Our fire-service customers must put water on fires in tunnels, depots and chemical stores where crews can't safely stand.
We want our own tracked firefighting water cannon robot, battery-driven and radio-controlled, at 50 a year.

1. Water: 40 L/s at 8 bar, thrown at least 50 m, changed remotely from straight jet to fog. The waterway is tested at 12 bar.
2. Aim: at least 25 degrees to each side, and from level to at least 70 degrees up. Either full sweep takes 10 s at most. The aim must hold when power fails and be adjustable by hand.
3. On level ground it must stand against its own full jet at any elevation, unattended.
4. Supply: two 65 mm hoses with JIS B 9911 push-in couplings. It drags them into place against 1,900 N.
5. It passes an 800 mm door, fits a lift car 1,500 mm deep and stays under 1,200 mm high. The van's tail-lift takes 320 kg.
6. Speed 5 km/h without hoses. It climbs a 100 mm kerb and clears 50 mm rubble between its tracks.
7. 2.5 hours at 750 W average, from a 48 V supply to suit our chargers.
8. Outdoor and wet, IP65. It sprays itself with at least 10 L/min for cooling.
9. The operator, out of sight, sees the way ahead and the target. A stop control on the machine stops the drives and shuts off the water within 10 s.
10. A dead robot can be craned or towed. The battery comes out with the cannon in place.
11. Build cost at most 26,000 euros. Tooling at most 6,000 euros in all.

We are a special-vehicle builder with machining, sheet-metal and welding shops. Outside firms supply castings, mouldings, forgings, gears, coatings and electronics.

## Design

**Decisions**

1. **What the jet and hoses do to a light machine.** Water at 8 bar leaves at √(2 × 800,000 / 1,000) = 40 m/s, so 40 kg/s pushes back with 1,600 N. Without ballast I estimate 282 kg, centred 374 mm ahead of the sprockets. That weight holds 282 × 9.81 × 0.374 = 1,035 N m against tipping backwards. A level jet, 590 mm up, asks 1,600 × 0.590 = 943 N m. At 10 degrees it asks 821. Tipping governs the layout.

2. **Sprockets that stand on the ground.** A raised rear sprocket would keep its teeth out of the rubble. The rearmost support would then be the last road wheel, 172 mm further forward, and the weight would hold only 282 × 9.81 × 0.202 = 559 N m. So the rear sprockets stand on the tracks' lower runs. The battery lies low and forward, and the idlers are steel.

3. **Ballast and a throttle instead of a prop.** A folding rear prop would hold more, but it must be deployed and can catch on rubble. A remote shut-off valve is needed anyway. I choose a modulating one, which the main board holds to 80% of what the weight can take. Without ballast that is 0.8 × 1,035 / 943 × 8 = 7.0 bar for a level jet, 1 bar short. So 19 kg of steel bar is bolted outside on the sloping nose, 858 mm ahead of the sprockets; inside, it would bar the battery's way out. The robot then weighs 301 kg and may use 0.8 × (1,035 + 19 × 9.81 × 0.858) / 943 × 8 = 8.1 bar at level. The bar lies above the floor and behind the tracks' climbing ramps, so a kerb meets the tracks first.

4. **A narrow hull between the tracks.** Two 150 mm tracks at 550 mm centres leave room for a hull 380 wide. It is welded mainly from 4 mm S235 sheet. At 50 a year, laser cutting and bending need no tooling, which the tooling limit favours over a cast or moulded hull. The deck is level round the cannon, then falls 14 degrees to the rear and 6 to the nose, where water runs off. A 12 mm skid plate protects the sloping nose and carries the ballast, which has two tow eyes on its upper face.

5. **Motors that lie lengthwise.** The hull is 372 wide inside. Two 200 mm motors end to end would need 400 before any gearing, so each drives through a 30:1 right-angle reducer.
   - Pull: 4.8 × 30 × 0.92 = 132 N m on a 119.5 mm pitch radius gives 1,109 N a track, 2,217 N in all. The need is 1,900 N of hose and about 300 N of rolling resistance.
   - Turning on the spot: 301 × 9.81 × 0.8 × 0.684 / 4 = 404 N m, or about 735 N a track.
   - Holding: each 8 N m brake gives 8 × 30 / 0.1195 = 2,008 N, against 800 N of recoil a side.
   - Support: half the weight and the track's pull, √(1,476² + 1,109²) = 1,846 N, overhang the two 6206 bearings. The outer one carries 1,846 × 77.7 / 34.7 = 4.1 kN of its 11.2 kN, before track tension. Both runs' preload together must stay under about 3.6 kN; its value has still to be set.

6. **Wheels that give over rubble.** Five twin road wheels a side hang on trailing arms with about 29 mm of travel. The high idler and low nose wheel form a climbing ramp. All 18 wheel pairs use the same design of axle and bearing arrangement. With bearings 40 apart, 3 kN on one tread puts 3,000 × 65 / 40 = 4.9 kN on the nearer 6004, about its static rating. Arms and road wheels are 6061 to save mass. The sprockets are 450 HB wear plate.

7. **One loop with two equal joints.** A cannon with an arm on each side would balance the tilt joint but need another sealed swivel. A single loop needs two swivels in all. The jet's line crosses both axes, so recoil doesn't turn either joint.
   - Drive: a spur gear would need a brake to hold the aim. A single-start worm has a lead angle of atan(1.75 / 21) = 4.8 degrees and locks. The motor's 2.7 N m × 60 × 0.4 efficiency gives 65 N m. Some 10.5 kg of nozzle and water, even 200 mm out, asks 21 N m.
   - Speed: 110 rpm / 60 is 11 degrees/s. Each worm has a handwheel.
   - Bearings: recoil acts 132.5 mm from the tilt joint's far bearing, so the near one takes 1,600 × 132.5 / 50 = 4.2 kN radially. Water at 8 bar adds about 3 kN of thrust. The rating is 13 kN.
   - Cost: pan and tilt share every gearbox piece except the stop ring. The loop uses bought stainless bends, so it needs no casting pattern.

8. **Jet and fog from one moving sleeve.** The ring gap between two 45 degree cones is about 1,100 mm² at its narrowest. At 40 m/s that is 44 L/s before losses. A 400 N actuator slides the sleeve 25 mm, forward for a jet and back for fog.

9. **Feeding water past the motors.** The feed runs 122 mm from each motor's axis. The valve's 67 mm radius and the motor's 50 leave 5 mm. A stock valve's 200 mm flanges would collide, so this one has M8 bolts on a 116 mm circle, made to order. The feed floats 4 mm each way in the hull before clamping, which absorbs welding error and still leaves 1 mm at the motors. Outside, a Y piece joins the hoses, with a check valve in each port. Its forked passage suits a sand casting in A356, which needs a pattern and a core box.

10. **Power and cables.** A 48 V, 50 Ah pack holds 2,400 Wh; the duty takes 750 × 2.5 = 1,875 Wh. Electronics sit above it on rubber mounts. Limited pan travel needs no slip ring: one plugged trunk cable hangs in a loop.

**Making**

- Hull, side plates, sprockets, mast foot: laser-cut, bent where needed.
- Axles, hubs, wheels, swivels, nozzle: turned. Swivel bearing seats are finished after welding, which would distort them.
- Arms, idler slides, gear housings: milled 6061.
- Ballast: sawn from 120 × 60 flat bar and drilled, with the tow eyes welded on.
- Y piece: sand-cast, then turned. Tyres: moulded and bonded.
- Bought: tracks, motors, reducers, worm wheels, bends, valves, bearings, seals, battery, cameras, radios.

**Assembly and service**

1. Weld and coat the hull. Lower in the drives, then fit bearing housings and sprockets.
2. Build each side frame on the bench, bolt it on, lever on the track and tension it.
3. Bolt up the feed, lower it in and slide its inlet through the rear wall.
4. Fit battery, electronics, deck and mast.
5. Bolt on the pedestal, then build up pan gear, loop, tilt gear and nozzle.
6. Add camera, aerials and Y piece. Pressure-test, close the hatch, then bolt on the ballast.

For service, the electronics box and then the battery leave through the hatch. A drain plug empties the hull.

**Check against the brief**

- Flow and 50 m throw: to be tested. The swivels' 58 mm bore runs at 15 m/s and costs some pressure. The ring gap allows 8 × (1 − (40 / 44)²) = 1.4 bar of loss in all; work the loss out from the hoses on, and widen the gap if it is more. Throw is estimated at 60 m.
- Jet to fog: provided; patterns to be tested. 12 bar: to be tested.
- Aim: met, 30 degrees each way and 0 to 80 up. Sweeps take 5.5 and 8 s. The worms lock without power, and handwheels move them; creep under vibration is to be tested.
- Standing against the full jet: to be tested. Against tipping the ballast allows 8.1 bar at level, the worst elevation. That is 1% over, on an estimated mass and centre, so it isn't shown until both are measured on the first robot. At level the tracks need a friction of 1,600 / (301 × 9.81) = 0.54, which wet ground may not give. Pull-test the tracks on wet concrete: the valve's limit must stay within the grip measured, and if they slip they need a softer tread, which wears faster. The robot can't be released until the grip is settled.
- Hose drag: to be tested. The motors have under 1% in hand, and the rolling resistance is only estimated. If the pull falls short, 35:1 reducers give 2,587 N and still 5.4 km/h. Grip needs a friction of 0.64, which the pull test must show too. With the jet below about 16 degrees, full drag and full jet together exceed the holding moment, so the robot places its hoses first. If it is driven while spraying, the main board throttles the jet before it lets the tracks pull: the valve takes up to 6 s, and the robot would tip sooner.
- Couplings: met, two 65 mm push-in halves.
- Size: met, 700 wide, 1,028 high and about 1,330 long with inlets and idlers fully forward.
- Mass: not shown yet, an estimated 301 kg with the ballast against 320. That leaves only 6% for error, so weigh the first robot before the ballast is cut to length. A lighter robot needs more of it for 8 bar at level, a heavier one less; with too little, the valve's limits must fall in proportion.
- Speed: met, 4,200 / 30 × 2π × 0.1195 × 0.06 = 6.3 km/h. Kerb: to be tested.
- Rubble: met, 77 mm standing and about 62 under the nose fold and the ballast at full bump.
- Running time and 48 V: met by capacity, as long as the ageing pack keeps 78% of it.
- IP65: to be tested.
- Cooling spray: missed with the cannon off, to be tested with it on. The head gives 12 L/min at 8 bar and 11 at 7, less what the branch and its valve lose. It stops when the main valve shuts. To cool the robot with the cannon off, it must branch off ahead of that valve, at the cost of a hose up to the head; its own valve must still shut on a stop. The hose's way through the deck and past the pan joint has to be worked out, and the model doesn't have this branch.
- Sight: mast and nose cameras are provided; radio range out of sight is to be tested. Stop: met, the button cuts the drives, and the valve shuts in 6 s.
- Recovery: met by crane, as even two of the four M10 eye bolts carry 2 × 170 = 340 kg at 45 degrees. For towing there are two eyes and an outside brake release, which needs 24 V and a working track controller; without them the robot must be craned.
- Battery access: met, 264 × 360 mm through an opening 324 wide and, at the battery's width, about 380 long, though the electronics box must come out first.
- Cost and tooling: not costed. Shared gearboxes and axles, bought bends and laser-cut sheet serve both. Before release, price the whole robot against 26,000 euros, and the Y piece's pattern and core box, the tyre mould and the loop's welding jig against 6,000.

design.py (build123d, millimetres) builds the pieces and their assembly, and ends with product, the parts list, where each made piece names the folder of its shop programs. Its other words: bodies: what moves as one, the first standing still; joins: how the copies of a body hold; joints: a tree, each at 0 in the pose drawn; stops: copies that meet at the end of a range; couples: gears, screws, belts and cables; rolls: how it runs on the floor; springs: their two ends; cables: drawn only; order: each copy with the way it comes from, and how far; show: about six seconds of the product at work; along: threaded on before the wire is fixed; bends: pressed aside as the other moves; yearly: how many are made in a year; spec: the ratings, loads, sizes and flows of such a product; drives: what moves each axis; tools: tool points with their payload. Part 1 of 5:

FILE: design.py
"""Tracked firefighting robot with an electric water monitor, 40 L/s at 8 bar.

x: to the robot's right; y: forward from the rear wall; z: up from the floor.
"""

import math
from collections import defaultdict
from contextlib import contextmanager
from functools import cache

from build123d import *


YEARLY = 50

# ---- Standards
CLEARANCE = {3: 3.4, 4: 4.5, 5: 5.5, 6: 6.6, 8: 9, 10: 11, 12: 13.5, 16: 18}  # ISO 273, medium
COARSE = {3: 0.5, 4: 0.7, 5: 0.8, 6: 1, 8: 1.25, 10: 1.5, 12: 1.75, 16: 2}
FINE = 1.5  # pitch of glands and panel fittings
G3, G2_5, G_PITCH = 87.88, 75.18, 2.309  # ISO 228 G3 and G2 1/2
G1_4, G1_4_PITCH, G1_4_LONG = 13.16, 1.337, 10  # ISO 228 G1/4
G1_2, G1_2_PITCH, G1_2_LONG = 20.96, 1.814, 10  # ISO 228 G1/2
FLANGE_D, FLANGE_T, FLANGE_PCD, FLANGE_BOLTS, FLANGE_THREAD = 200, 18, 160, 8, 12  # outline and bolt circle of EN 1092-1 DN80 PN16, with smaller bolts
B6002, B6004, B6206, B6814 = (15, 32, 9), (20, 42, 12), (30, 62, 16), (70, 90, 10)  # bore, outside, width
CORD, GROOVE_W, GROOVE_DEEP, MOVING_GROOVE_DEEP = 2.5, 3.15, 2, 2.2  # O-rings of the waterway; depth from the mating bore: those that move are squeezed 12%
SLIP = 0.05  # a slip fit's clearance, off the shaft
LEAD_IN = 0.5
EDGE_BREAK = 0.3  # on the hull's cut edges that a hand meets
WASHER_T = 1.6  # ISO 7089, M6 and M8
WORM_SEAT, WHEEL_SEAT, SHAFT_SEAT, SWIVEL_SEAT = (size[1] + 0.01 for size in (B6002, B6004, B6206, B6814))  # bearing seats H7: only the inner rings are pressed
WORM_JOURNAL, WHEEL_JOURNAL, SHAFT_JOURNAL, SWIVEL_JOURNAL = (size[0] + 0.01 for size in (B6002, B6004, B6206, B6814))  # k6

# ---- Blind tapped holes: thread and its depth
OUTRIGGER_TAP, BUFFER_TAP, TENSION_TAP, TENSIONER_TAP, AXLE_TAP, SHAFT_TAP = (12, 26), (6, 12), (12, 17), (12, 44), (8, 17), (8, 16)
CAP_TAP, BOSS_TAP, LUG_TAP, STEM_TAP, CAMERA_TAP = (5, 9.5), (4, 10.5), (4, 7.2), (8, 16), (6, 12)

# ---- Hull
HULL_W, HULL_L, WALL, BEND_R = 380, 970, 4, 5
FLOOR_Z, DECK_Z = 86, 378
REAR_CREASE, FORE_CREASE, REAR_FALL, FORE_FALL = 230, 500, 14, 6
NOSE_W, CHEEK_ANGLE = 180, 35
GLACIS_Y = 826  # the floor rises from here at 45 degrees
GASKET_T, FOAM_T, GASKET_GAP = 2, 2.5, 1.6  # rubber and closed-cell foam, free, and either squeezed
SEAM = 1  # between deck and hatch, in the fore crease
FRAME_T, FRAME_W, FRAME_R = 6, 24, 8
RIM = WALL + GASKET_GAP  # from the deck's top down to the walls
INSIDE = HULL_W / 2 - WALL
BULKHEAD_YS, RIB_H, RIB_W, RIB_TOP = (385, 580, 775), 30, 34, 285
OUTRIGGER_D, OUTRIGGER_PILOT, OUTRIGGER_CAP_T = 45, 24, 6
SCREW_INSET = WALL + FRAME_W / 2
SCREW_X = HULL_W / 2 - SCREW_INSET
DECK_LIFTS, HATCH_LIFTS = ([(s * SCREW_X, y) for s in (-1, 1)] for y in (180, 756))  # sockets for DIN 580 M10 eye bolts, either side of the centre of mass
LIFT_D, LIFT_L, LIFT_NECK, LIFT_TAP = 20, 18, 15, (10, 15)
DECK_SCREWS = [(s * x, y) for s in (-1, 1) for x, y in [(70, SCREW_INSET), *((SCREW_X, y) for y in (40, 320, 460)), (60, FORE_CREASE - FRAME_W / 2)]]
HATCH_SCREWS = [(s * x, y) for s in (-1, 1) for x, y in [(60, FORE_CREASE + FRAME_W / 2), *((SCREW_X, y) for y in (532, 644, 868)), (60, HULL_L - SCREW_INSET)]]
SKID_T, SKID_L, SKID_INSET = 12, 170, 12
BALLAST, BALLAST_LAP, BALLAST_SEAT = (340, 120, 60), 12, 29  # flat bar on the skid plate; how far it passes the plate's front edge, and its bolts' seats from the plate
BALLAST_BOLTS = [(s * x, y) for s in (-1, 1) for x, y in ((80, -28), (130, -84))]  # from the middle of the skid plate's front edge
TOW_EYE_X, TOW_EYE_FOOT, TOW_EYE_RISE, TOW_EYE_D, TOW_EYE_HOLE = 120, 54, 24, 48, 24  # on the ballast's upper face, clear of the lamps
BILGE_AT, BILGE_BOSS_D, BILGE_BOSS_T, BILGE_PILOT = (0, 45), 38, 9, 30
LEAK_SENSOR, LEAK_SENSOR_GAP, LEAK_SCREWS = (30, 26, 12), 1, [(-9, 18), (9, 18)]  # on the rear bulkhead, from the floor

# ---- Running gear; places are (y, z)
TRACK_X, TRACK_W, BELT_T, LUG_H, TRACK_PITCH, TRACK_LINKS = 275, 150, 14, 14, 50, 48
CORD_LINE, HORN_H = 4.5, 12  # steel cords and guide horns, from the belt's inner face
SPROCKET_R, SPROCKET_TEETH, SPROCKET_T, TOOTH_H = 115, 15, 15, 12
SPROCKET_AT = (96, BELT_T + LUG_H + SPROCKET_R)  # it stands on the track's lower run and takes the jet's recoil
ROAD_D, ROAD_RIM_D, ROLLER_D, IDLER_D = 110, 98, 90, 150
ROAD_Z = BELT_T + LUG_H + ROAD_D / 2
ROAD_YS = [780 - 128 * k for k in range(5)]
RAIL_Z, RAIL_H, RAIL_FROM, RAIL_TO = 238, 30, 262, 832
RAIL_SCREW_YS = (320, 730)
IDLER_AT, NOSE_WHEEL_AT, TOP_ROLLERS_AT = (949, RAIL_Z), (894, 102), [(710, 281), (450, 281)]
IDLER_BACK, IDLER_AHEAD = 20, 6  # tensioning travel
TENSIONER_AF, TENSIONER_L, TENSION_STUD_L, TENSION_STUD_IN, LOCK_NUT_H = 18, 55, 60, 14, 6
SLIDE_L, SLIDE_H, SLIDE_R, CLAMP_YS, CLAMP_Z, NUT_BAR_W, NUT_BAR_T = 72, 94, 8, (-26, 10), 38, 18, 8  # the idler's slide and its bolts, from the axle
RAMP_HOLLOW = (934, 162, -26)  # in the side plates: the track's climbing ramp bends into it at a kerb
PLATE_GAP, PLATE_T = 32, 6
WHEEL_IN, WHEEL_OUT, WHEEL_DISH, AXLE_HALF = 28, 62, 6, 50  # from the track's middle
AXLE_COLLAR, AXLE_COLLAR_D, HUB_HALF, HUB_GAP = 14, 24, 35, 1  # bearings 40 apart: 3 kN on one tread reach their static rating
CLIP_T, CLIP_GROOVE_D, CLIP_GROOVE_W = 1.75, 44.5, 1.85  # DIN 472, 42
CLIP_GROOVE_AT = AXLE_COLLAR + B6004[2] + 0.15  # end play beside each outer ring
ROLLER_HOUSING_D, ROLLER_PILOT, IDLER_RECESS = 54, 49, 114
HUB_SEAT_D, HUB_COLLAR_AT, HUB_COLLAR_T, HUB_RECESS = 50, 12, 2.9, ROLLER_HOUSING_D + 0.5  # a wheel hub in its arm or slide
ARM_T, ARM_REACH, ARM_DROP = 29.8, 100, 84
PIVOT_Z, PIVOT_D, BUSH_D = ROAD_Z + ARM_DROP, 16, 18
SEAT_AT, TAIL_AT, TAIL_R = (-75, -19), (0, 32), 8  # on the arm, from its pivot
REBOUND_AT, REBOUND_D = (-15.5, 32), 10
E_CLIP = (8, 16, 1)  # DIN 6799: groove, outside, thickness
SPRING_D, SPRING_WIRE, SPRING_COILS, SPRING_FREE = 30, 4.5, 8, 84  # 215 N a wheel
SPRING_FITTED = RAIL_Z - RAIL_H / 2 - PIVOT_Z - SEAT_AT[1]
GUIDE_H, GUIDE_PIN, GUIDE_HOLE, BUFFER_H = 49, 8, 12, 15  # the buffer is squeezed by a third at full bump
BUMP, REBOUND = 12, 4  # the arm's swing

# ---- Track drive; lengths run outward from the hull's side
HOUSING_D, HOUSING_L, HOUSING_PILOT, HOUSING_FLANGE, HOUSING_FLANGE_T, HOUSING_PCD = 76, 60, 70, 114, 10, 93
FACE_GROOVE_D, FACE_GROOVE_W, FACE_GROOVE_DEEP = 106.8, 2.5, 1.4  # the O-ring runs outside the screws
SHAFT_BEARINGS, SHAFT_END_D, SHAFT_FROM, SHAFT_TO, SEAL_D = (-0.7, 34), 25, -56, 113, 47
SHAFT_KEY, SHAFT_KEY_DEEP, SHAFT_KEYS_AT = (8, 7, 45), 4, (-29, 88)  # DIN 6885
HUB_FROM, HUB_TO, HUB_D, HUB_FLANGE, HUB_FLANGE_T, HUB_PCD = 62, 114, 46, 88, 10, 68
SPROCKET_SEAT = TRACK_X - HULL_W / 2 - SPROCKET_T / 2
REDUCER_SIZE, REDUCER_L, REDUCER_RATIO, MOTOR_AXIS, MOTOR_FACE, MOTOR_BOLTS = 100, 159, 30, -109, 70, 81
MOTOR_FRAME = 100

# ---- Feed
INLET_Z, FEED_D, FEED_WALL, FEED_R, FEED_FROM = 238, 88.9, 3, 76, 26  # EN 10253 short elbow, DN80
FEED_PILOT, DECK_RING_D, INLET_COLLAR, FEED_FLANGE_D, FEED_FLANGE_T, WELD_NECK = 100, 195, 118, 206, 14, 4
FEED_FLOAT = 4  # each way, in the rear wall and in the deck: the feed is clamped where it comes to lie
WAFER_D, WAFER_L, WAFER_BORE, WAFER_PCD, WAFER_STEM, WAFER_FLANGE_T = 134, 46, 80, 116, 12, 10  # main valve: length by EN 558 series 20; its bolt circle is made to order (a stock valve's is 160)
WAFER_DRIVE, WAFER_DRIVE_AT = (78, 72, 90), 80  # its actuator
FEED_RISER_L = DECK_Z - WALL - FEED_FLANGE_T - WELD_NECK - INLET_Z - FEED_R
INLET_THREAD, COUPLING_L, COUPLING_AF, LOCK_RING_D, LOCK_RING_L = 22, 40, 104, 106, 10
INLET_SEAL_D, INLET_SEAL_L, Y_NOSE = 79, 14, 14  # the Y piece's nose seals in the nipple at any angle
SENSOR_BOSS_D, SENSOR_BOSS_L, SENSOR_BOSS_PILOT = 20, 30, 12
Y_FORK, Y_ANGLE, Y_BRANCH, Y_TRUNK_D, Y_BRANCH_D, Y_PORT_D, Y_WALL = -88, 25, 122, 96, 80, 90, 8
Y_TRUNK, Y_NECK = -Y_FORK - INLET_THREAD / 2, -30
Y_SOCKET, CHECK_D, CHECK_L = 40, 70, 16  # each seat centres a check valve and its gasket
ADAPTER_L, ADAPTER_NOSE, HOSE_D, HOSE_BORE = 64, 68, 71, 65
ADAPTER_NECK, NECK_FROM, NECK_TO, RELEASE = 64, 16, 47, 10  # JIS B 9911, 65: the release ring slides on this neck
HOSE_L = 480  # a straight first length of each supply hose

# ---- Swivel with worm gear, for pan and for tilt; z runs from the housing's underside
LOOP_D, LOOP_WALL, LOOP_R, LOOP_FALL, OUTLET_R = 76.1, 5, 76, 17, 63.5
GEAR_D, GEAR_H, GEAR_ROOM = 132, 66, 112
MODULE, TEETH, WORM_PITCH_D, BACKLASH, WHEEL_FACE, WHEEL_HUB = 1.75, 60, 21, 0.1, 16, 82
LEAD = math.pi * MODULE
CENTRES = (MODULE * TEETH + WORM_PITCH_D) / 2
WORM_Z, BOSS, BOSS_HALF, BOSS_BOLTS = 42, 48, 57, 38
WORM_HALF, WORM_NECK, WORM_SHOULDER, WORM_FROM, WORM_TO, WORM_END_D = 16, 17, 50, -69, 100, 12
WORM_RELIEF, WORM_CORNER, SET_SCREW_AT, HAND_PIN_AT = 16, 1.5, -63.5, 82
MOTOR_PLATE_T, COVER_T, GEARMOTOR_D, GEARMOTOR_L, GEARMOTOR_PCD, GEARMOTOR_PILOT = 16, 14, 42, 131, 32, 25
PILOT_RECESS, PILOT_RECESS_DEEP, MOTOR_PLATE_BORE = GEARMOTOR_PILOT + 0.1, 3, 22  # for the centring boss of a 42 mm planetary gearmotor
HANDWHEEL_D, HANDWHEEL_FROM = 90, 75
SWIVEL_BEARINGS, SPIGOT_NECK, SPIGOT_TOP, SPIGOT_BORE, SWIVEL_SEALS = (4, 54), 10, 85, 58, (70.5, 79.5)
WEEP_AT, WEEP_D, WEEP_GROOVE_D, WEEP_GROOVE_W = 76.5, 3, 67, 2.5  # between the two seals
WHEEL_KEY, WHEEL_KEY_DEEP, WHEEL_KEY_AT = (6, 6, 36), 3.5, 33.5
SHIM_T, STOP_RING_T, STOP_RING_D, STOP_GAP_D, STOP_PIN_D, STOP_PIN_L = 1, 10, 109, 94, 10, 18
STOP_RING_AT = SWIVEL_BEARINGS[0] + B6814[2] + SHIM_T
ANGLE_SENSOR, ANGLE_SENSOR_L, ANGLE_SENSOR_GAP = (8, 1), 36, 1  # thread and pitch
WORM_SEAL_D, SEAL_W, CAP_SEAL_AT = 22, 7, 60
CAP_FLANGE_T, CAP_TOP, CAP_PCD, CAP_NECK_D = 8, 92, 122, 84
CAP_ANGLES = [-50 + 56 * k for k in range(6)]  # uneven over the worm, which clocks the cap

# ---- Monitor
PAN_Y, PAN_Z, CONE_D, ELEVATION = 340, 466, 112, 14
CONE_FOOT_D, CONE_FOOT_T, CONE_BLEND = 134, 4, 14
WAFER_Y = PAN_Y - FEED_R - WELD_NECK - WAFER_FLANGE_T - WAFER_L / 2
FEED_TO = WAFER_Y - WAFER_L / 2 - WAFER_FLANGE_T - WELD_NECK
RANGES = {"pan": [-30, 30], "tilt": [-ELEVATION, 80 - ELEVATION]}
HOMES = {"pan": 0, "tilt": 10 - ELEVATION}  # each angle sensor switches here: straight ahead, and 10 degrees above level
LEG_Z = PAN_Z + CAP_TOP + LOOP_R
LOOP_X = -(OUTLET_R + SPIGOT_NECK + CAP_TOP)
TILT_Y = PAN_Y + 2 * LOOP_R * math.cos(math.radians(LOOP_FALL))
TILT_Z = LEG_Z - 2 * LOOP_R * math.sin(math.radians(LOOP_FALL))
SPRINKLER_D, SPRINKLER_BORE, NIPPLE_L, VALVE_L, RISER_L, HEAD_L = 14, 7, 40, 28, 60, 24
NIPPLE_ANGLE = 45  # along the back of the riser's bend
CASE_AT, CASE_W, CASE_L, CASE_H, CASE_R, CASE_FLOOR_T, LID_T = (15, -104), 120, 100, 129, 8, 5, 3  # control box, from the pan axis
CASE_HIGH_Z, CASE_LOW_Z, CASE_LIFT, CASE_POST_L, CASE_FOAM_T = 113, 88, 60, 70, 4  # glands, standoffs under and over the board, lid gasket

# ---- Nozzle; z runs along the jet from the tilt axis
BARREL_FROM, BARREL_STEP, BARREL_TO, BARREL_D, SLIDE_D, BARREL_BORE, BARREL_SEAL = 130, 200, 340, 88, 80, 60, 275
SLIDE_PLAY, GUIDE_RINGS, GUIDE_RING_W, GUIDE_RING_T = 0.4, (229, 325), 6.3, 1.5  # the sleeve runs on two greased PTFE rings
OUTLET_NOSE, OUTLET_SEAL, OUTLET_TO, OUTLET_SEAL_D, VANES_D, VANES_T, STEM_D = 154, 159, 166, 70, 69.5, 10, 14
CUSHION_T, CUSHION_GAP = 4, 3.2  # the rubber ring that keeps the vanes on their shoulder, free and squeezed
VANES_AT = OUTLET_TO + CUSHION_GAP
BAFFLE_D, BAFFLE_TIP, BAFFLE_T, BAFFLE_LIFT, FLARE = 70, 19, 7, 9, 7  # 45 degree cones; 1100 mm2 between them pass 40 L/s at 8 bar
SLEEVE_FROM, SLEEVE_TO, MOUTH_D, STROKE = 196, 385, 122, 25
LUG_AT, LUG_FLAT, LUG_L, LUG_W, LUG_SCREWS = 285, 50, 30, 28, (20, 14)
ACTUATOR_X, ACTUATOR_D, ACTUATOR_L, ACTUATOR_ROLL, ACTUATOR_BOLTS = 74, 36, 125, 8, 24

# ---- Mast and fittings; places on the deck are (x, y)
MAST_Y, MAST_D, MAST_WALL, MAST_TOP, MAST_HEAD_D, MAST_HEAD_H, MAST_SOCKET = 102, 48.3, 4, 832, 150, 26, 4
FOOT_W, FOOT_L, FOOT_T, FOOT_BOLTS, MAST_GLAND_Z = 76, 118, 8, (50, 92), 392
DOUBLER = (150, 130)  # under the mast's foot
VENT_AT = (86, 455)
CAMERA_D, CAMERA_H, CAMERA_FLANGE, CAMERA_FLANGE_T, CAMERA_PCD, CAMERA_BASE_H = 104, 196, 140, 6, 124, 72
STOP_AT, KEY_AT, CHARGE_AT, TYPE_PLATE_AT = (-144, 600), (-112, 66), (-125, 150), (14, 22)
WHIP_AT, ROD_AERIAL_AT, DECK_SOCKET_AT, CAMERA_GLAND_AT = (120, 132), (100, 166), (48, 205), (132, 62)
AERIAL_THREAD, AERIAL_FLAT, AERIAL_STUD, DECK_PLUG_H = 16, 7, 8, 52
LAMP_X, LAMP_Z, SONAR_X, SONAR_Z = 34, 256, 60, 297

# ---- Battery and electronics
BATTERY, BATTERY_Y, MAT_T, STRAP_T, STRAP_W, STRAP_YS, STRAP_SCREW_X = (264, 360, 115), 665, 6, 3, 30, (545, 720), 150
BATTERY_PLUG, BATTERY_PLUG_AT, BATTERY_PLUG_IN = (48, 22, 50), (-58, 67), 15
TRAY_Z = FLOOR_Z + WALL + RIB_H
STRAP_H = BATTERY[2] + MAT_T - 2  # the straps squeeze the foam mat by a third
MOUNT_H, MOUNT_XS = 20, (-103, 90)
BOX_X, BOX_Y, BOX_W, BOX_L, BOX_H = 18, 625, 276, 350, 64
BOX_Z = TRAY_Z + WALL + STRAP_H + STRAP_T + MOUNT_H
BOX_FLOOR = BOX_Z + WALL
LOW_ROW, HIGH_ROW, COMB_T = BOX_FLOOR + 19, BOX_FLOOR + 49, 4  # heights of the cables in the box's walls
LID_POSTS = [(-106, 580), (-106, 686), (142, 580), (142, 776)]
BOARD, BOARD_HOLES, BOARD_AT, BOARD_LIFT = (100, 80, 1.6), (90, 70), (30, 742), 10
MAIN_SOCKETS = {"supply": (-30, -31), "bus": (4, -31), "monitor": (26, -31), "pressure": (-12, -31), "main valve": (39, -15), "leak": (39, 6),
                "left sensor": (-39, 22), "left lamp": (-13, 29), "right lamp": (13, 29), "right sensor": (39, 22)}
MONITOR_SOCKETS = {"trunk": (-28, -26), "pan": (27, 2), "valve": (28, 28), "tilt": (9, -20), "nozzle": (34, -14), "pan angle": (41, 19), "tilt angle": (-8, -6)}  # each lies in line with its gland
NOSE_SOCKETS = list(MAIN_SOCKETS)[-4:]
SOCKET_X = {name: BOARD_AT[0] + x for name, (x, _) in MAIN_SOCKETS.items()}
NOTCHES = {  # in the box's rear (-1) and front (1) wall: x, z and diameter of each cable
    -1: {"left motor": (-68, LOW_ROW, 16), "right motor": (SOCKET_X["monitor"], LOW_ROW, 16), "whip": (120, LOW_ROW, 4), "key": (-92, HIGH_ROW, 5),
         "pressure": (SOCKET_X["pressure"], HIGH_ROW, 4), "monitor": (SOCKET_X["monitor"], HIGH_ROW, 7), "rod": (104, HIGH_ROW, 4), "dome": (135, HIGH_ROW, 5),
         "charge minus": (-36, HIGH_ROW, 5), "brake release": (-16, LOW_ROW, 4), "main valve": (76, HIGH_ROW, 4), "leak": (90, HIGH_ROW, 4)},
    1: {"plus": (BATTERY_PLUG_AT[0] - 14, LOW_ROW, 10), "minus": (BATTERY_PLUG_AT[0] + 14, LOW_ROW, 10), "charge": (-92, LOW_ROW, 5), "stop": (-92, HIGH_ROW, 5),
        "camera": (120, HIGH_ROW, 4), **{name: (SOCKET_X[name], HIGH_ROW, 4) for name in NOSE_SOCKETS}},
}
UNITS = {  # middle and size of the bought electronics
    "Track controller": ((-8, 545), (176, 100, 38)),
    "Contactor": ((-78, 648), (46, 46, 55)),
    "Main fuse": ((-74, 741), (44, 80, 34)),
    "Minus bar": ((-36, 758), (26, 46, 28)),
    "Converter 24 V": ((1, 648), (74, 74, 32)),
    "Converter 12 V": ((66, 648), (40, 56, 24)),
    "Control radio": ((122, 530), (46, 70, 26)),
    "Video transmitter": ((122, 630), (46, 70, 55)),
}
UNIT_FOOT = 3
BUS_X, BUS_Z, BUS_W, BUS_T, BUS_PITCH = -76, 20, 14, 3, 46  # copper links between the power terminals
BUS_ENDS = {"Track controller": (1,), "Contactor": (-1, 1), "Main fuse": (-1,)}
MOTOR_PLUG_L = 28

# ---- Grease nipple, DIN 71412 A
GREASE_NIPPLE_D = 6  # thread, major diameter
GREASE_NIPPLE_DEEP = 5.5  # length of the thread
GREASE_NIPPLE_AF = 7  # hexagon, across flats
GREASE_NIPPLE_BODY = 3  # height of the hexagon
GREASE_NIPPLE_ANGLE = 0  # the head's lean from the thread's axis
GREASE_NIPPLE_Z = 3  # height at which the head's axis leaves the thread's
GREASE_NIPPLE_OUT = 0  # along the head's axis to its foot
GREASE_NIPPLE_HEAD = 6.5  # diameter of the head's bead, which the coupler grips


# ================================================================ sketch helpers

def sin(degrees):
    return math.sin(math.radians(degrees))


def cos(degrees):
    return math.cos(math.radians(degrees))


def tan(degrees):
    return math.tan(math.radians(degrees))


def polar(d, angles):
    return [(d / 2 * cos(a), d / 2 * sin(a)) for a in angles]


def bolt_circle(d, count, start=0):
    return polar(d, [start + 360 * k / count for k in range(count)])


def corners(w, h):
    return [(i * w / 2, j * h / 2) for i, j in ((-1, -1), (1, -1), (1, 1), (-1, 1))]


def frame(origin, z, x=None):
    return Plane(origin=origin, x_dir=x, z_dir=z).location


UP = (Align.CENTER, Align.CENTER, Align.MIN)
DOWN = (Align.CENTER, Align.CENTER, Align.MAX)
CUT = Mode.SUBTRACT


def half_section(*rows):
    """The section of a turned piece about Z. Each row is a corner: diameter, z, and its chamfer if it has one."""
    spots = [Vector(row[0] / 2, 0, row[1]) for row in rows]
    points = []
    for k, (row, spot) in enumerate(zip(rows, spots)):
        beside = (spots[k - 1], spots[(k + 1) % len(spots)])
        points += [spot + (other - spot).normalized() * row[2] for other in beside] if len(row) > 2 else [spot]
    return Face(Wire.make_polygon(points))


def outline(points, plane=Plane.XY):
    """A polygon that faces along the plane's normal."""
    face = Face(Wire.make_polygon([plane.from_local_coords(tuple(p)) for p in points]))
    return face if face.normal_at().dot(plane.z_dir) > 0 else -face


def wrap(circles):
    """The closed line that runs anticlockwise round circles (x, y, r); a negative r is a hollow."""
    runs = []
    for (x0, y0, r0), (x1, y1, r1) in zip(circles, circles[1:] + circles[:1]):
        angle = math.atan2(y1 - y0, x1 - x0) - math.acos((r0 - r1) / math.hypot(x1 - x0, y1 - y0))
        normal = Vector(math.cos(angle), math.sin(angle))
        runs.append((Vector(x0, y0) + normal * r0, Vector(x1, y1) + normal * r1))
    edges = []
    for (a, b), (c, d) in zip(runs[-1:] + runs, runs):
        edges += [Edge.make_tangent_arc(b, b - a, c), Edge.make_line(c, d)]
    return Wire(edges)


def shifted(points, by):
    """An open polyline moved to its left."""
    points = [Vector(p) for p in points]
    normals = [Vector(a.Y - b.Y, b.X - a.X).normalized() for a, b in zip(points, points[1:])]
    return [p + (m + n) * (by / (1 + m.dot(n))) for p, m, n in zip(points, normals[:1] + normals, normals + normals[-1:])]


def bent(points, thick, radius):
    """The edge view of bent sheet, which lies left of the polyline."""
    edges, ends = [], []
    for far in (False, True):
        line = shifted(points, thick * far)
        last = line[0]
        for a, b, c in zip(line, line[1:], line[2:]):
            into, out = (b - a).normalized(), (c - b).normalized()
            r = radius + thick * ((into.cross(out).Z > 0) != far)
            back = r * tan(into.get_angle(out) / 2)
            edges += [Edge.make_line(last, b - into * back), Edge.make_tangent_arc(b - into * back, into, b + out * back)]
            last = b + out * back
        edges.append(Edge.make_line(last, line[-1]))
        ends.append((line[0], line[-1]))
    return Face(Wire(edges + [Edge.make_line(a, b) for a, b in zip(*ends)]))


def rod(d, start, end, at=((0, 0),), on=Location(), mode=Mode.ADD):
    """Adds round bosses to the part being built, along the z of `on`."""
    with Locations(*[on * Pos(x, y, min(start, end)) for x, y in at]):
        Cylinder(d / 2, abs(end - start), align=UP, mode=mode)


def bore(d, start, end, at=((0, 0),), on=Location()):
    rod(d, start, end, at, on, CUT)


def drill_depth(thread, deep):
    """The tap drill's full diameter runs two pitches past the thread."""
    return deep + 2 * COARSE[thread]


def blind(d, deep, places):
    """Cuts blind holes that end in a twist drill's point."""
    hole = Solid.revolve(half_section((0, 0), (d, 0), (d, -deep), (0, -deep - d / 2 / tan(59))), 360, Axis.Z)
    add([place * hole for place in places], mode=CUT)


def tapped(thread, deep, places, point=140):
    """Cuts blind tapped holes; each place's z points out of the metal."""
    core, drilled = round(thread - COARSE[thread] + 0.01, 1), drill_depth(thread, deep)
    hole = Solid.revolve(half_section((0, 0), (thread, 0), (thread, -deep), (core, -deep), (core, -drilled), (0, -drilled - core / 2 / tan(point / 2))), 360, Axis.Z)
    add([place * hole for place in places], mode=CUT)


def keyseat(key, deep, shaft_d, at):
    """Cuts a round-ended keyseat into the +x side of a shaft along Z."""
    with_ends = Plane.YZ.offset(shaft_d / 2 - deep) * Pos(0, at) * Face(wrap([(0, (key[0] - key[2]) / 2, key[0] / 2), (0, (key[2] - key[0]) / 2, key[0] / 2)]))
    extrude(with_ends, deep + 1, dir=(1, 0, 0), mode=CUT)


def keyway_top(key, deep, shaft_d):
    return shaft_d / 2 - deep + key[1] + 0.3


def keyway(key, deep, shaft_d):
    """Cuts a hub's keyway, right through on the +x side."""
    Box(keyway_top(key, deep, shaft_d), key[0], 400, align=(Align.MIN, Align.CENTER, Align.CENTER), mode=CUT)


def groove(d, root, start, width=GROOVE_W):
    """The rows of a square groove in a half section."""
    return (d, start), (root, start), (root, start + width), (d, start + width)


def face_groove(d):
    """Cuts an O-ring's groove into the face at z = 0, which looks down."""
    revolve(half_section(*groove(d - FACE_GROOVE_W, d + FACE_GROOVE_W, 0, FACE_GROOVE_DEEP)), mode=CUT)


FLIP = Rot(180, 0, 0)


# ================================================================ hull

def deck_z(y, under=0):
    """Height of the deck's top, or of a layer so far under it."""
    line = shifted([(0, DECK_Z - REAR_CREASE * tan(REAR_FALL)), (REAR_CREASE, DECK_Z), (FORE_CREASE, DECK_Z), (HULL_L, DECK_Z - (HULL_L - FORE_CREASE) * tan(FORE_FALL))], -under)
    k = (y > line[1].X) + (y > line[2].X)
    a, b = line[k], line[k + 1]
    return a.Y + (b.Y - a.Y) * (y - a.X) / (b.X - a.X)


def deck_line(start, end, under):
    ys = (start, REAR_CREASE + under * tan(REAR_FALL / 2), FORE_CREASE - under * tan(FORE_FALL / 2), end)
    return [(y, deck_z(y, under)) for y in ys]


def on_deck(x, y, under=0):
    return Pos(x, y, deck_z(y, under)) * Rot(REAR_FALL if y < REAR_CREASE else -FORE_FALL if y > FORE_CREASE else 0, 0, 0)


CHEEK_L = (HULL_W - NOSE_W) / 2 / cos(CHEEK_ANGLE)
CHEEK_Y = HULL_L - CHEEK_L * sin(CHEEK_ANGLE)
SIDE_END = CHEEK_Y - WALL * cos(CHEEK_ANGLE)


def nose_plan(inset, slope):
    """The nose's outline on a panel of that slope, from right to left, about the middle of its front edge."""
    right = [(HULL_W / 2, CHEEK_Y - 20), (HULL_W / 2, CHEEK_Y), (NOSE_W / 2, HULL_L)]
    line = shifted(right + [(-x, y) for x, y in right[::-1]], inset)[1:-1]
    return [(p.X, (p.Y - HULL_L + inset) / cos(slope)) for p in line]


def cut_nose_corners(place, inset, slope):
    (x0, y0), (x1, y1) = nose_plan(inset, slope)[:2]
    for s in (-1, 1):
        extrude(outline([(s * x0, y0), (s * x1, y1), (s * x1, 5), (s * (x0 + 5), 5), (s * (x0 + 5), y0)], Plane(place)), 10, both=True, mode=CUT)


def deck_layer(under, thick, radius, inset, gap, rim=None):
    """A sheet that follows the deck to that gap short of the fore crease; with a rim, only that border is left."""
    end = FORE_CREASE - (under + thick) * tan(FORE_FALL / 2) - gap
    with BuildPart() as layer:
        extrude(Plane.YZ * bent([(end, DECK_Z - under), *deck_line(inset, end, under)[1::-1]], thick, radius), HULL_W / 2 - inset, both=True)
        if rim:
            half = HULL_W / 2 - inset - rim
            extrude(outline([(-half, 0), (half, 0), (half, 150), (-half, 150)], Plane(on_deck(0, inset + rim, under))), 10, both=True, mode=CUT)
            extrude(outline([(-half, 100), (half, 100), (half, end - rim), (-half, end - rim)]), DECK_Z + 1, mode=CUT)
    return layer.part


HATCH = Pos(0, FORE_CREASE, DECK_Z) * Rot(-FORE_FALL, 0, 0)


def on_hatch(x, y, under=0):
    """A place on the sloping nose as the hatch's own x and y."""
    return tuple((HATCH.inverse() * on_deck(x, y, under)).position)[:2]


HATCH_HOLES = [on_hatch(*at) for at in HATCH_SCREWS]
HATCH_LIFT_HOLES, LIFT_HOLE = [on_hatch(*at) for at in HATCH_LIFTS], LIFT_NECK + 0.4


def hatch_layer(under, thick, inset, gap, hole_d, lift_d, rim=None):
    """The same for the flat nose, with its screw holes; z = 0 is the sheet's top."""
    def plan(inset, back):
        _, front = on_hatch(0, HULL_L - inset, under)
        return outline([(HULL_W / 2 - inset, back), *((x, front + y) for x, y in nose_plan(inset, FORE_FALL)), (inset - HULL_W / 2, back)])

    start = (under + thick) * tan(FORE_FALL / 2) + gap
    with BuildPart() as layer:
        extrude(plan(inset, start), -thick)
        if rim:
            extrude(plan(inset + rim, start + rim), -thick, mode=CUT)
        bore(hole_d, -thick, 0, HATCH_HOLES)
        bore(lift_d, -thick, 0, HATCH_LIFT_HOLES)
    return layer.part


def glacis_z(y):
    return FLOOR_Z + y - GLACIS_Y


DECK_TAPS = [(DECK_SOCKET_AT, 16), (CAMERA_GLAND_AT, 12), (VENT_AT, 12)]
PEDESTAL_BOLTS = bolt_circle(FLANGE_PCD, FLANGE_BOLTS, 22.5)


def make_deck():
    with BuildPart() as deck:
        add(deck_layer(0, WALL, BEND_R, 0, SEAM / 2))
        with Locations(*[on_deck(*at) for at in DECK_SCREWS]):
            Hole(7 / 2, 10)
        with Locations(*[on_deck(*at) for at in DECK_LIFTS]):
            Hole(CLEARANCE[10] / 2, 10)
        with Locations(*[on_deck(*at) for at in (KEY_AT, CHARGE_AT)]):
            Hole(22.3 / 2, 10)  # IEC 60947-5-1 panel hole
        with Locations(on_deck(*KEY_AT) * Pos(0, 11)):
            Box(3.2, 4, 20, mode=CUT)  # its notch keeps the key switch from turning
        with BuildSketch(on_deck(*WHIP_AT), on_deck(*ROD_AERIAL_AT)):
            Circle(AERIAL_THREAD / 2 + 0.15)
            split(bisect_by=Plane.YZ.offset(AERIAL_FLAT + 0.15), keep=Keep.BOTTOM)  # the flat clocks each aerial's mount
        extrude(amount=-WALL, mode=CUT)
        for at, thread in DECK_TAPS:
            bore(thread, -10, 1, on=on_deck(*at))
        bore(CLEARANCE[8], -10, 1, corners(*FOOT_BOLTS), on_deck(0, MAST_Y))
        bore(FEED_PILOT + 2 * FEED_FLOAT, -10, 1, on=on_deck(0, PAN_Y))
        bore(FLANGE_THREAD + 2 * FEED_FLOAT, -10, 1, PEDESTAL_BOLTS, on_deck(0, PAN_Y))
    return deck.part


def make_deck_frame():
    with BuildPart() as rails:
        add(deck_layer(RIM, FRAME_T, FRAME_R, WALL, 0, FRAME_W))
        with Locations(*[on_deck(*at) for at in DECK_SCREWS]):
            Hole(6 / 2, 15)
        with Locations(*[on_deck(*at) for at in DECK_LIFTS]):
            Hole(LIFT_HOLE / 2, 15)
    return rails.part


SPACER_HOLE = 12.4  # a washer lies in the gasket at each screw and limits the squeeze
FOAM_BITE = (FOAM_T - GASKET_GAP) / 2


def make_deck_gasket():
    with BuildPart() as gasket:
        add(deck_layer(WALL - FOAM_BITE, FOAM_T, FRAME_R + FRAME_T - FOAM_BITE, WALL, SEAM / 2, FRAME_W))
        with Locations(*[on_deck(*at) for at in DECK_SCREWS]):
            Hole(SPACER_HOLE / 2, 15)
        with Locations(*[on_deck(*at) for at in DECK_LIFTS]):
            Hole(LIFT_HOLE / 2, 15)
    return gasket.part


def make_hatch():
    """Opens onto battery and electronics, with the monitor left in place."""
    with BuildPart() as hatch:
        add(hatch_layer(0, WALL, 0, SEAM / 2, 7, CLEARANCE[10]))
        bore(22.3, -WALL, 0, [on_hatch(*STOP_AT)])  # IEC 60947-5-1 panel hole
    return hatch.part


def make_hatch_frame():
    return hatch_layer(RIM, FRAME_T, WALL, 0, 6, LIFT_HOLE, FRAME_W)


def make_hatch_gasket():
    return hatch_layer(WALL - FOAM_BITE, FOAM_T, WALL, SEAM / 2, SPACER_HOLE, LIFT_HOLE, FRAME_W)


def lifting_socket_blank():
    neck = -GASKET_GAP - FRAME_T
    with BuildPart() as blank:
        revolve(half_section((0, neck - LIFT_L), (LIFT_D, neck - LIFT_L, 1), (LIFT_D, neck), (LIFT_NECK, neck), (LIFT_NECK, 0, LEAD_IN), (0, 0)))
    return blank.part


def make_lifting_socket():
    """Its shoulder bears under the frame and its neck limits the gasket's squeeze. A cover screw closes it until an eye bolt is wanted."""
    with BuildPart() as socket:
        add(lifting_socket_blank())
        tapped(*LIFT_TAP, [Location()], point=118)
    return socket.part


def belly_blank():
    front = HULL_L - WALL
    with BuildPart() as belly:
        extrude(Plane.YZ * bent([(0, deck_z(WALL, RIM)), (0, FLOOR_Z), (GLACIS_Y, FLOOR_Z), (front, glacis_z(front))], WALL, BEND_R), INSIDE, both=True)
        cut_nose_corners(Pos(0, front, glacis_z(front)) * Rot(45, 0, 0), WALL, 45)
        bore(round(G3) + 2 * FEED_FLOAT, -1, WALL + 1, on=frame((0, 0, INLET_Z), (0, 1, 0)))
        bore(BILGE_PILOT + 0.4, FLOOR_Z, FLOOR_Z + WALL, [BILGE_AT])
    return belly.part


def make_belly():
    """Rear wall, floor and glacis in one. The wall's top edges are broken; the rest of the outline lies in welds."""
    with BuildPart() as belly:
        add(belly_blank())
        chamfer(belly.edges().filter_by(Axis.X).group_by(Axis.Z)[-1], EDGE_BREAK)
    return belly.part


def make_bilge_boss():
    """Welded under the floor, whose underside is z = 0; it ends below the floor's top, so the hull drains dry."""
    top = WALL - 0.5
    with BuildPart() as boss:
        revolve(half_section((G1_2, -BILGE_BOSS_T), (BILGE_BOSS_D, -BILGE_BOSS_T, 2), (BILGE_BOSS_D, 0), (BILGE_PILOT, 0), (BILGE_PILOT, top, LEAD_IN), (G1_2, top)))
    return boss.part


def make_bilge_plug():
    with BuildPart() as plug:
        rod(G1_2, -G1_2_LONG, 0)
        hexagon(10, -5, 0, CUT)
    return plug.part


SKID = Pos(0, HULL_L - SKID_INSET, glacis_z(HULL_L - SKID_INSET)) * Rot(45, 0, 0) * Pos(0, 0, -SKID_T)


def make_skid_plate():
    """Takes the blows of rubble on the glacis, ahead of the battery, and carries the ballast."""
    half = HULL_W / 2 - SKID_INSET
    with BuildPart() as plate:
        with BuildSketch() as sketch:
            add(outline([(half, -SKID_L), *nose_plan(SKID_INSET, 45), (-half, -SKID_L)]))
            fillet(sketch.vertices(), 10)
        extrude(amount=SKID_T)
        bore(12, 0, SKID_T, BALLAST_BOLTS)
    return plate.part


def make_ballast():
    """Holds the nose down against a level jet; z = 0 lies on the skid plate. Its bolt heads are sunk out of the rubble's way."""
    with BuildPart() as ballast:
        with Locations((0, BALLAST_LAP)):
            Box(*BALLAST, align=(Align.CENTER, Align.MAX, Align.MAX))
        chamfer(ballast.edges(), 2)
        bore(CLEARANCE[12], -BALLAST_SEAT, 0, BALLAST_BOLTS)
        bore(20, -BALLAST[2], -BALLAST_SEAT, BALLAST_BOLTS)
    return ballast.part


def make_tow_eye():
    toe = TOW_EYE_FOOT / 2 - 1
    with BuildPart() as eye:
        extrude(Face(wrap([(-toe, 1, 1), (toe, 1, 1), (0, TOW_EYE_RISE, TOW_EYE_D / 2)])), SKID_T, dir=(0, 0, 1))
        bore(TOW_EYE_HOLE, 0, SKID_T, [(0, TOW_EYE_RISE)])
    return eye.part


DRIVE_BOLTS = bolt_circle(HOUSING_PCD, 4, 45)


def make_hull_side():
    with BuildPart() as side:
        with BuildSketch() as sketch:
            add(outline([(0, FLOOR_Z), (GLACIS_Y, FLOOR_Z), (SIDE_END, glacis_z(SIDE_END)), *deck_line(0, SIDE_END, RIM)[::-1]]))
            fillet(sketch.vertices().group_by(Axis.Y)[0], BEND_R + WALL)
        extrude(amount=WALL)
        bore(HOUSING_PILOT + 0.2, 0, WALL, [SPROCKET_AT])
        bore(CLEARANCE[8], 0, WALL, DRIVE_BOLTS, Pos(*SPROCKET_AT))
        bore(OUTRIGGER_PILOT + 0.3, 0, WALL, [(y, RAIL_Z) for y in BULKHEAD_YS])
    return side.part


def on_cheek(s, along, z):
    return frame((s * (NOSE_W / 2 + along * cos(CHEEK_ANGLE)), HULL_L - along * sin(CHEEK_ANGLE), z), (s * sin(CHEEK_ANGLE), cos(CHEEK_ANGLE), 0), (0, 0, 1))


LAMP_PLACES = [frame((s * LAMP_X, HULL_L, LAMP_Z), (0, 1, 0), (0, 0, 1)) for s in (-1, 1)]
NOSE_CAMERA_PLACE = frame((0, HULL_L, SONAR_Z), (0, 1, 0), (0, 0, 1))
SONAR_PLACES = [frame((s * SONAR_X, HULL_L, SONAR_Z), (0, 1, 0), (0, 0, 1)) for s in (-1, 1)]  # they look ahead, between the tracks


def make_nose_plate():
    stub, low, high = 5, glacis_z(HULL_L - WALL), deck_z(HULL_L, RIM)
    start = on_cheek(1, stub, 0).position
    with BuildPart() as nose:
        extrude(Pos(0, 0, low) * bent([(start.X, start.Y), (NOSE_W / 2, HULL_L), (-NOSE_W / 2, HULL_L), (-start.X, start.Y)], WALL, BEND_R), high - low, dir=(0, 0, 1))
        for s in (-1, 1):
            cheek = [on_cheek(s, along, z).position for along, z in ((stub, low), (CHEEK_L, glacis_z(SIDE_END)), (CHEEK_L, deck_z(CHEEK_Y, RIM)), (stub, high))]
            extrude(Face(Wire.make_polygon(cheek)), WALL, dir=-on_cheek(s, 0, 0).z_axis.direction)
        with Locations(*LAMP_PLACES, NOSE_CAMERA_PLACE, *SONAR_PLACES):
            Hole(22.3 / 2, WALL + 1)
    return nose.part


def make_bulkhead():
    floor, inner = FLOOR_Z + WALL, INSIDE - RIB_W
    right = [(INSIDE - 12, floor), (INSIDE, floor + 12), (INSIDE, RIB_TOP), (INSIDE - 14, RIB_TOP), (inner, RIB_TOP - 30), (inner, TRAY_Z)]  # the cut corners drain the bays
    with BuildPart() as bulkhead:
        with BuildSketch() as sketch:
            add(outline(right + [(-x, z) for x, z in right[::-1]]))
            fillet([v for v in sketch.vertices() if abs(v.Y - TRAY_Z) < 0.1], 6)
        extrude(amount=WALL)
        bore(CLEARANCE[4] + 0.3, 0, WALL, LEAK_SCREWS, Pos(0, floor))
    return bulkhead.part


OUTRIGGER_L = TRACK_X - PLATE_GAP / 2 - PLATE_T - HULL_W / 2


def make_outrigger():
    tip = OUTRIGGER_L + PLATE_T - 1
    with BuildPart() as outrigger:
        revolve(half_section((0, -3), (OUTRIGGER_PILOT, -3, LEAD_IN), (OUTRIGGER_PILOT, 0), (OUTRIGGER_D, 0), (OUTRIGGER_D, OUTRIGGER_L, 1), (OUTRIGGER_PILOT, OUTRIGGER_L), (OUTRIGGER_PILOT, tip, 1), (0, tip)))
        tapped(*OUTRIGGER_TAP, [Pos(0, 0, tip)])
    return outrigger.part


def make_outrigger_cap():
    """A thick washer whose pilot locates the outer side plate."""
    with BuildPart() as cap:
        revolve(half_section((CLEARANCE[12], 1 - PLATE_T), (OUTRIGGER_PILOT, 1 - PLATE_T, LEAD_IN), (OUTRIGGER_PILOT, 0), (34, 0), (34, OUTRIGGER_CAP_T, 1), (CLEARANCE[12], OUTRIGGER_CAP_T)))
    return cap.part


STRAP_SCREWS = [(s * STRAP_SCREW_X, y) for y in STRAP_YS for s in (-1, 1)]


def make_battery_tray():
    back, front = (BATTERY_Y + s * (BATTERY[1] / 2 + WALL + 2) for s in (-1, 1))
    with BuildPart() as tray:
        extrude(Plane.YZ * bent([(back, 28), (back, 0), (front, 0), (front, 28)], WALL, BEND_R), BATTERY[0] / 2 + 6, both=True)
        with Locations(*[(0, y) for y in STRAP_YS]):
            Box(2 * STRAP_SCREW_X + 22, STRAP_W + 10, WALL, align=UP)
        bore(7, 0, WALL, STRAP_SCREWS)
        bore(80, 0, WALL, corners(116, 190), Pos(0, BATTERY_Y))
    return tray.part


def make_battery_mat():
    with BuildPart() as mat:
        with BuildSketch():
            RectangleRounded(BATTERY[0] - 4, BATTERY[1] - 10, 8)
            RectangleRounded(BATTERY[0] - 64, BATTERY[1] - 70, 8, mode=CUT)
        extrude(amount=MAT_T)
    return mat.part


def make_battery_strap():
    leg, toe = BATTERY[0] / 2 + 0.5, STRAP_SCREW_X + 10
    with BuildPart() as strap:
        extrude(Plane.XZ * bent([(-toe, 0), (-leg, 0), (-leg, STRAP_H), (leg, STRAP_H), (leg, 0), (toe, 0)], STRAP_T, STRAP_T), STRAP_W / 2, both=True)
        bore(7, 0, STRAP_T, [(-STRAP_SCREW_X, 0), (STRAP_SCREW_X, 0)])
        bore(6, STRAP_H, STRAP_H + STRAP_T, [(x, 0) for x in MOUNT_XS])
    return strap.part


def make_type_plate():
    with BuildPart() as plate:
        with BuildSketch():
            RectangleRounded(44, 18, 2)
        extrude(amount=1)
    return plate.part


# ================================================================ running gear

def track_line(out):
    """The track's run, so far outside its inner face."""
    wheels = [(*SPROCKET_AT, SPROCKET_R), (ROAD_YS[0], ROAD_Z, ROAD_D / 2), (*NOSE_WHEEL_AT, ROLLER_D / 2), (*IDLER_AT, IDLER_D / 2), *((*at, ROLLER_D / 2) for at in TOP_ROLLERS_AT)]
    return wrap([(y, z, r + out) for y, z, r in wheels])


@cache
def track_station(link):
    """On the belt's inner face at that link: x against the run, y outward, z across."""
    line = track_line(CORD_LINE)
    u = (line.param_at_point((SPROCKET_AT[0] - SPROCKET_R - CORD_LINE, SPROCKET_AT[1])) + link / TRACK_LINKS) % 1  # link 0 lies on the rearmost tooth
    return frame(line.position_at(u), (0, 0, 1), -line.tangent_at(u)) * Pos(0, -CORD_LINE)

def make_track():
    def block(low, high, base, top):
        return Solid.make_loft([Wire.make_polygon([(-w / 2, y, a), (w / 2, y, a), (w / 2, y, b), (-w / 2, y, b)]) for y, (w, a, b) in ((low, base), (high, top))], ruled=True)

    edge = TRACK_W / 2
    with BuildPart() as track:
        extrude(Face(track_line(BELT_T), [track_line(0)]), edge, both=True)
        for s, stagger in ((1, 0.25), (-1, 0.75)):
            lug = block(BELT_T - 4, BELT_T + LUG_H, (32, s * 2, s * (edge - 0.5)), (20, s * 8, s * (edge - 6)))
            horn = block(3, -HORN_H, (20, s * 11, s * 25), (12, s * 13, s * 21))
            add([track_station(k + stagger) * lug for k in range(TRACK_LINKS)] + [track_station(k + 0.5) * horn for k in range(TRACK_LINKS)], clean=False)
        window = block(-4, BELT_T + LUG_H + 1, (24, -10, 10), (24, -10, 10))
        add([track_station(k) * window for k in range(TRACK_LINKS)], clean=False, mode=CUT)
    return track.part


PIVOTS = [(y + ARM_REACH, PIVOT_Z) for y in ROAD_YS]
RAIL_SCREWS = [(y, RAIL_Z) for y in RAIL_SCREW_YS]
CLAMP_BOLTS, CLAMP_PITCH = [(y, s * CLAMP_Z) for s in (-1, 1) for y in CLAMP_YS], CLAMP_YS[1] - CLAMP_YS[0]


def make_side_plate():
    lobe, top = 30, RAIL_Z + 24
    scallops = [c for y, z in PIVOTS[::-1] for c in ((y + SEAT_AT[0], z + 28, -22), (y, z, 17))]
    humps = [c for y, z in TOP_ROLLERS_AT for c in ((y + 75, top + lobe, -lobe), (y, z, lobe), (y - 75, top + lobe, -lobe))]
    heel = [(RAIL_FROM + 8, top - 12, 12), (RAIL_FROM + 8, RAIL_Z - 9, 12)]
    ahead, travel = IDLER_AT[0] + IDLER_AHEAD, IDLER_AHEAD + IDLER_BACK
    head = [(ahead + CLAMP_YS[1], RAIL_Z - CLAMP_Z, 12), (ahead, RAIL_Z, 36), (ahead + CLAMP_YS[1], RAIL_Z + CLAMP_Z, 12), (RAIL_TO + 20, RAIL_Z + 10, 40)]
    with BuildPart() as plate:
        with BuildSketch():
            add(Face(wrap([*heel, *scallops[:-1], (*NOSE_WHEEL_AT, lobe), RAMP_HOLLOW, *head, *humps])))
            with Locations((ahead - travel / 2, RAIL_Z)):
                SlotCenterToCenter(travel, ROLLER_PILOT + 0.2, mode=CUT)
                with Locations(*[(sum(CLAMP_YS) / 2, s * CLAMP_Z) for s in (-1, 1)]):
                    SlotCenterToCenter(travel + CLAMP_PITCH, CLEARANCE[8], mode=CUT)
            with Locations((RAIL_TO + 24, RAIL_Z)):
                RectangleRounded(48, 46, 5, mode=CUT)  # a spanner reaches the tensioner here, behind the idler
        extrude(amount=PLATE_T)
        bore(ROLLER_PILOT + 0.2, 0, PLATE_T, [NOSE_WHEEL_AT, *TOP_ROLLERS_AT])
        bore(OUTRIGGER_PILOT + 0.6, 0, PLATE_T, [(y, RAIL_Z) for y in BULKHEAD_YS])
        bore(8.4, 0, PLATE_T, PIVOTS + RAIL_SCREWS)
        bore(REBOUND_D + 0.2, 0, PLATE_T, PIVOTS, Pos(*REBOUND_AT))
    return plate.part


GUIDE_YS = [y + SEAT_AT[0] for y, _ in PIVOTS]


def make_spring_rail():
    with BuildPart() as rail:
        with BuildSketch(Plane.XZ.offset(-RAIL_TO)):
            Rectangle(PLATE_GAP, RAIL_H)
        extrude(amount=RAIL_TO - RAIL_FROM)
        bore(CLEARANCE[12], -PLATE_GAP, PLATE_GAP, [(y, 0) for y in BULKHEAD_YS], Plane.YZ.location)
        bore(8, -PLATE_GAP, PLATE_GAP, [(y, 0) for y in RAIL_SCREW_YS], Plane.YZ.location)
        blind(GUIDE_PIN, GUIDE_HOLE, [Pos(0, y, -RAIL_H / 2) * FLIP for y in GUIDE_YS])
        tapped(*TENSION_TAP, [frame((0, RAIL_TO, 0), (0, 1, 0))], point=118)
    return rail.part


def make_tensioner():
    """A long blind nut that screws along its stud and pushes the idler's slide."""
    with BuildPart() as tensioner:
        hexagon(TENSIONER_AF, 0, TENSIONER_L)
        tapped(*TENSIONER_TAP, [FLIP], point=118)
    return tensioner.part


def hub_seat(at, half):
    """Cuts the seat of a wheel hub, and the recess for its collar, through a piece of that half thickness."""
    seat = half_section((0, -half), (HUB_SEAT_D, -half), (HUB_SEAT_D, HUB_COLLAR_AT), (HUB_RECESS, HUB_COLLAR_AT), (HUB_RECESS, half), (0, half))
    add(Pos(*at) * Solid.revolve(seat, 360, Axis.Z), mode=CUT)


def make_idler_slide():
    """Carries the idler's hub between the side plates; four bolts through their slots clamp the three into one."""
    half = PLATE_GAP / 2
    with BuildPart() as slide:
        with BuildSketch():
            RectangleRounded(SLIDE_L, SLIDE_H, SLIDE_R)
        extrude(amount=half, both=True)
        hub_seat((0, 0), half)
        bore(CLEARANCE[8], -half, half, CLAMP_BOLTS)
    return slide.part


def make_nut_bar():
    with BuildPart() as bar:
        with BuildSketch(Pos(sum(CLAMP_YS) / 2, 0)):
            SlotCenterToCenter(CLAMP_PITCH, NUT_BAR_W)
        extrude(amount=NUT_BAR_T)
        bore(8, 0, NUT_BAR_T, [(y, 0) for y in CLAMP_YS])
    return bar.part


def arm_outline():
    """Hub, pivot, rebound tail and spring seat, about the pivot: x forward, y up."""
    x, y = SEAT_AT
    return wrap([(-ARM_REACH, -ARM_DROP, 31), (0, 0, 15), (*TAIL_AT, TAIL_R), (-22, 13, -9), (-45, y + 20, -20), (x - 14, y - 4, 4), (x - 27, y - 22, -10)])


def make_suspension_arm():
    hub, half = (-ARM_REACH, -ARM_DROP), ARM_T / 2
    with BuildPart() as arm:
        extrude(Face(arm_outline()), half, both=True)
        bore(BUSH_D, -half, half)
        chamfer([e for e in arm.edges().filter_by(GeomType.CIRCLE) if e.is_closed], LEAD_IN)
        hub_seat(hub, half)
        tapped(*BUFFER_TAP, [frame((*SEAT_AT, 0), (0, 1, 0))], point=118)
    return arm.part


def make_spring_guide():
    pin = GUIDE_PIN + 0.03  # pressed into the rail
    with BuildPart() as guide:
        revolve(half_section((0, -10), (pin, -10, LEAD_IN), (pin, 0), (20, 0), (20, 7), (18, GUIDE_H, 1), (0, GUIDE_H)))
    return guide.part


def make_suspension_spring():
    with BuildPart() as spring:
        rod(SPRING_D, 0, SPRING_FITTED)
        bore(SPRING_D - 2 * SPRING_WIRE, 0, SPRING_FITTED)
    return spring.part


def make_pivot_pin():
    half, d = PLATE_GAP / 2, PIVOT_D - SLIP
    with BuildPart() as pin:
        revolve(half_section((8, -half), (d, -half, LEAD_IN), (d, half, LEAD_IN), (8, half)))
    return pin.part


REBOUND_CLIP_AT = PLATE_GAP / 2 + PLATE_T + 1


def make_rebound_pin():
    """Goes through both plates of the closed frame, and so preloads its arm's spring."""
    head, tip = -PLATE_GAP / 2 - PLATE_T, REBOUND_CLIP_AT + 4
    with BuildPart() as pin:
        revolve(half_section((0, head - 3), (14, head - 3, LEAD_IN), (14, head), (REBOUND_D, head), *groove(REBOUND_D, E_CLIP[0], REBOUND_CLIP_AT, E_CLIP[2] + 0.1), (REBOUND_D, tip, 1), (0, tip)))
    return pin.part


def bearing_sleeve(*middle):
    """One bore takes both bearings, their circlips and a seal at each end; the rows are the middle of its outside."""
    grooves = [row for s in (-1, 1) for row in groove(WHEEL_SEAT, CLIP_GROOVE_D, s * CLIP_GROOVE_AT, s * CLIP_GROOVE_W)[::s]]
    with BuildPart() as sleeve:
        revolve(half_section((WHEEL_SEAT, HUB_HALF, LEAD_IN), (ROLLER_PILOT, HUB_HALF, LEAD_IN), *middle, (ROLLER_PILOT, -HUB_HALF, LEAD_IN), (WHEEL_SEAT, -HUB_HALF, LEAD_IN), *grooves))
    return sleeve.part


def make_roller_housing():
    return bearing_sleeve(*groove(ROLLER_PILOT, ROLLER_HOUSING_D, PLATE_GAP / 2, -PLATE_GAP))


def make_wheel_hub():
    seat, top = HUB_SEAT_D + 0.04, HUB_COLLAR_AT + HUB_COLLAR_T  # pressed home with retaining compound, between the bearings' seats
    return bearing_sleeve((ROLLER_PILOT, top), (ROLLER_HOUSING_D, top), (ROLLER_HOUSING_D, HUB_COLLAR_AT), (seat, HUB_COLLAR_AT), (seat, -HUB_COLLAR_AT), (ROLLER_PILOT, -HUB_COLLAR_AT - 2))


def make_wheel_axle():
    """Both inner rings are pressed home against its collar."""
    end, seat = B6004[0] - SLIP, AXLE_COLLAR + B6004[2]
    half = [(AXLE_COLLAR_D, AXLE_COLLAR), (WHEEL_JOURNAL, AXLE_COLLAR), (WHEEL_JOURNAL, seat), (end, seat + 1), (end, AXLE_HALF, 1), (0, AXLE_HALF)]
    with BuildPart() as axle:
        revolve(half_section(*((d, -z, *edge) for d, z, *edge in half[::-1]), *half))
        tapped(*AXLE_TAP, [Pos(0, 0, AXLE_HALF), FLIP * Pos(0, 0, AXLE_HALF)])
    return axle.part


ROAD_HOLES, ROLLER_HOLES = (12, bolt_circle(68, 5, 90)), (8, bolt_circle(64, 5, 90))
IDLER_HOLES = (18, bolt_circle(86, 7, 180))  # a key reaches the slide's four bolts through them


def wheel_disc(d, holes, recess=ROLLER_PILOT + 2 * HUB_GAP):
    """One half of a twin wheel, dished outside; its recess closes over the hub's end and shields the seal."""
    web, floor = WHEEL_OUT - WHEEL_DISH, HUB_HALF + HUB_GAP
    with BuildPart() as disc:
        revolve(half_section((B6004[0], floor, LEAD_IN), (recess, floor), (recess, WHEEL_IN, LEAD_IN), (d, WHEEL_IN, 1), (d, WHEEL_OUT, 1), (d - 10, WHEEL_OUT), (d - 16, web),
                             (CLEARANCE[8], web), (CLEARANCE[8], AXLE_HALF), (B6004[0], AXLE_HALF)))
        bore(holes[0], WHEEL_IN, WHEEL_OUT, holes[1])
    return disc.part


def make_road_wheel():
    return wheel_disc(ROAD_RIM_D, ROAD_HOLES)


def make_roller():
    return wheel_disc(ROLLER_D, ROLLER_HOLES)


def make_idler():
    return wheel_disc(IDLER_D, IDLER_HOLES, IDLER_RECESS)


def make_tyre():
    with BuildPart() as tyre:
        revolve(half_section((ROAD_RIM_D, WHEEL_IN + 1), (ROAD_D, WHEEL_IN + 1, 2), (ROAD_D, WHEEL_OUT - 1, 2), (ROAD_RIM_D, WHEEL_OUT - 1)))
    return tyre.part


# ================================================================ track drive

HUB_BOLTS = bolt_circle(HUB_PCD, 6, 30)
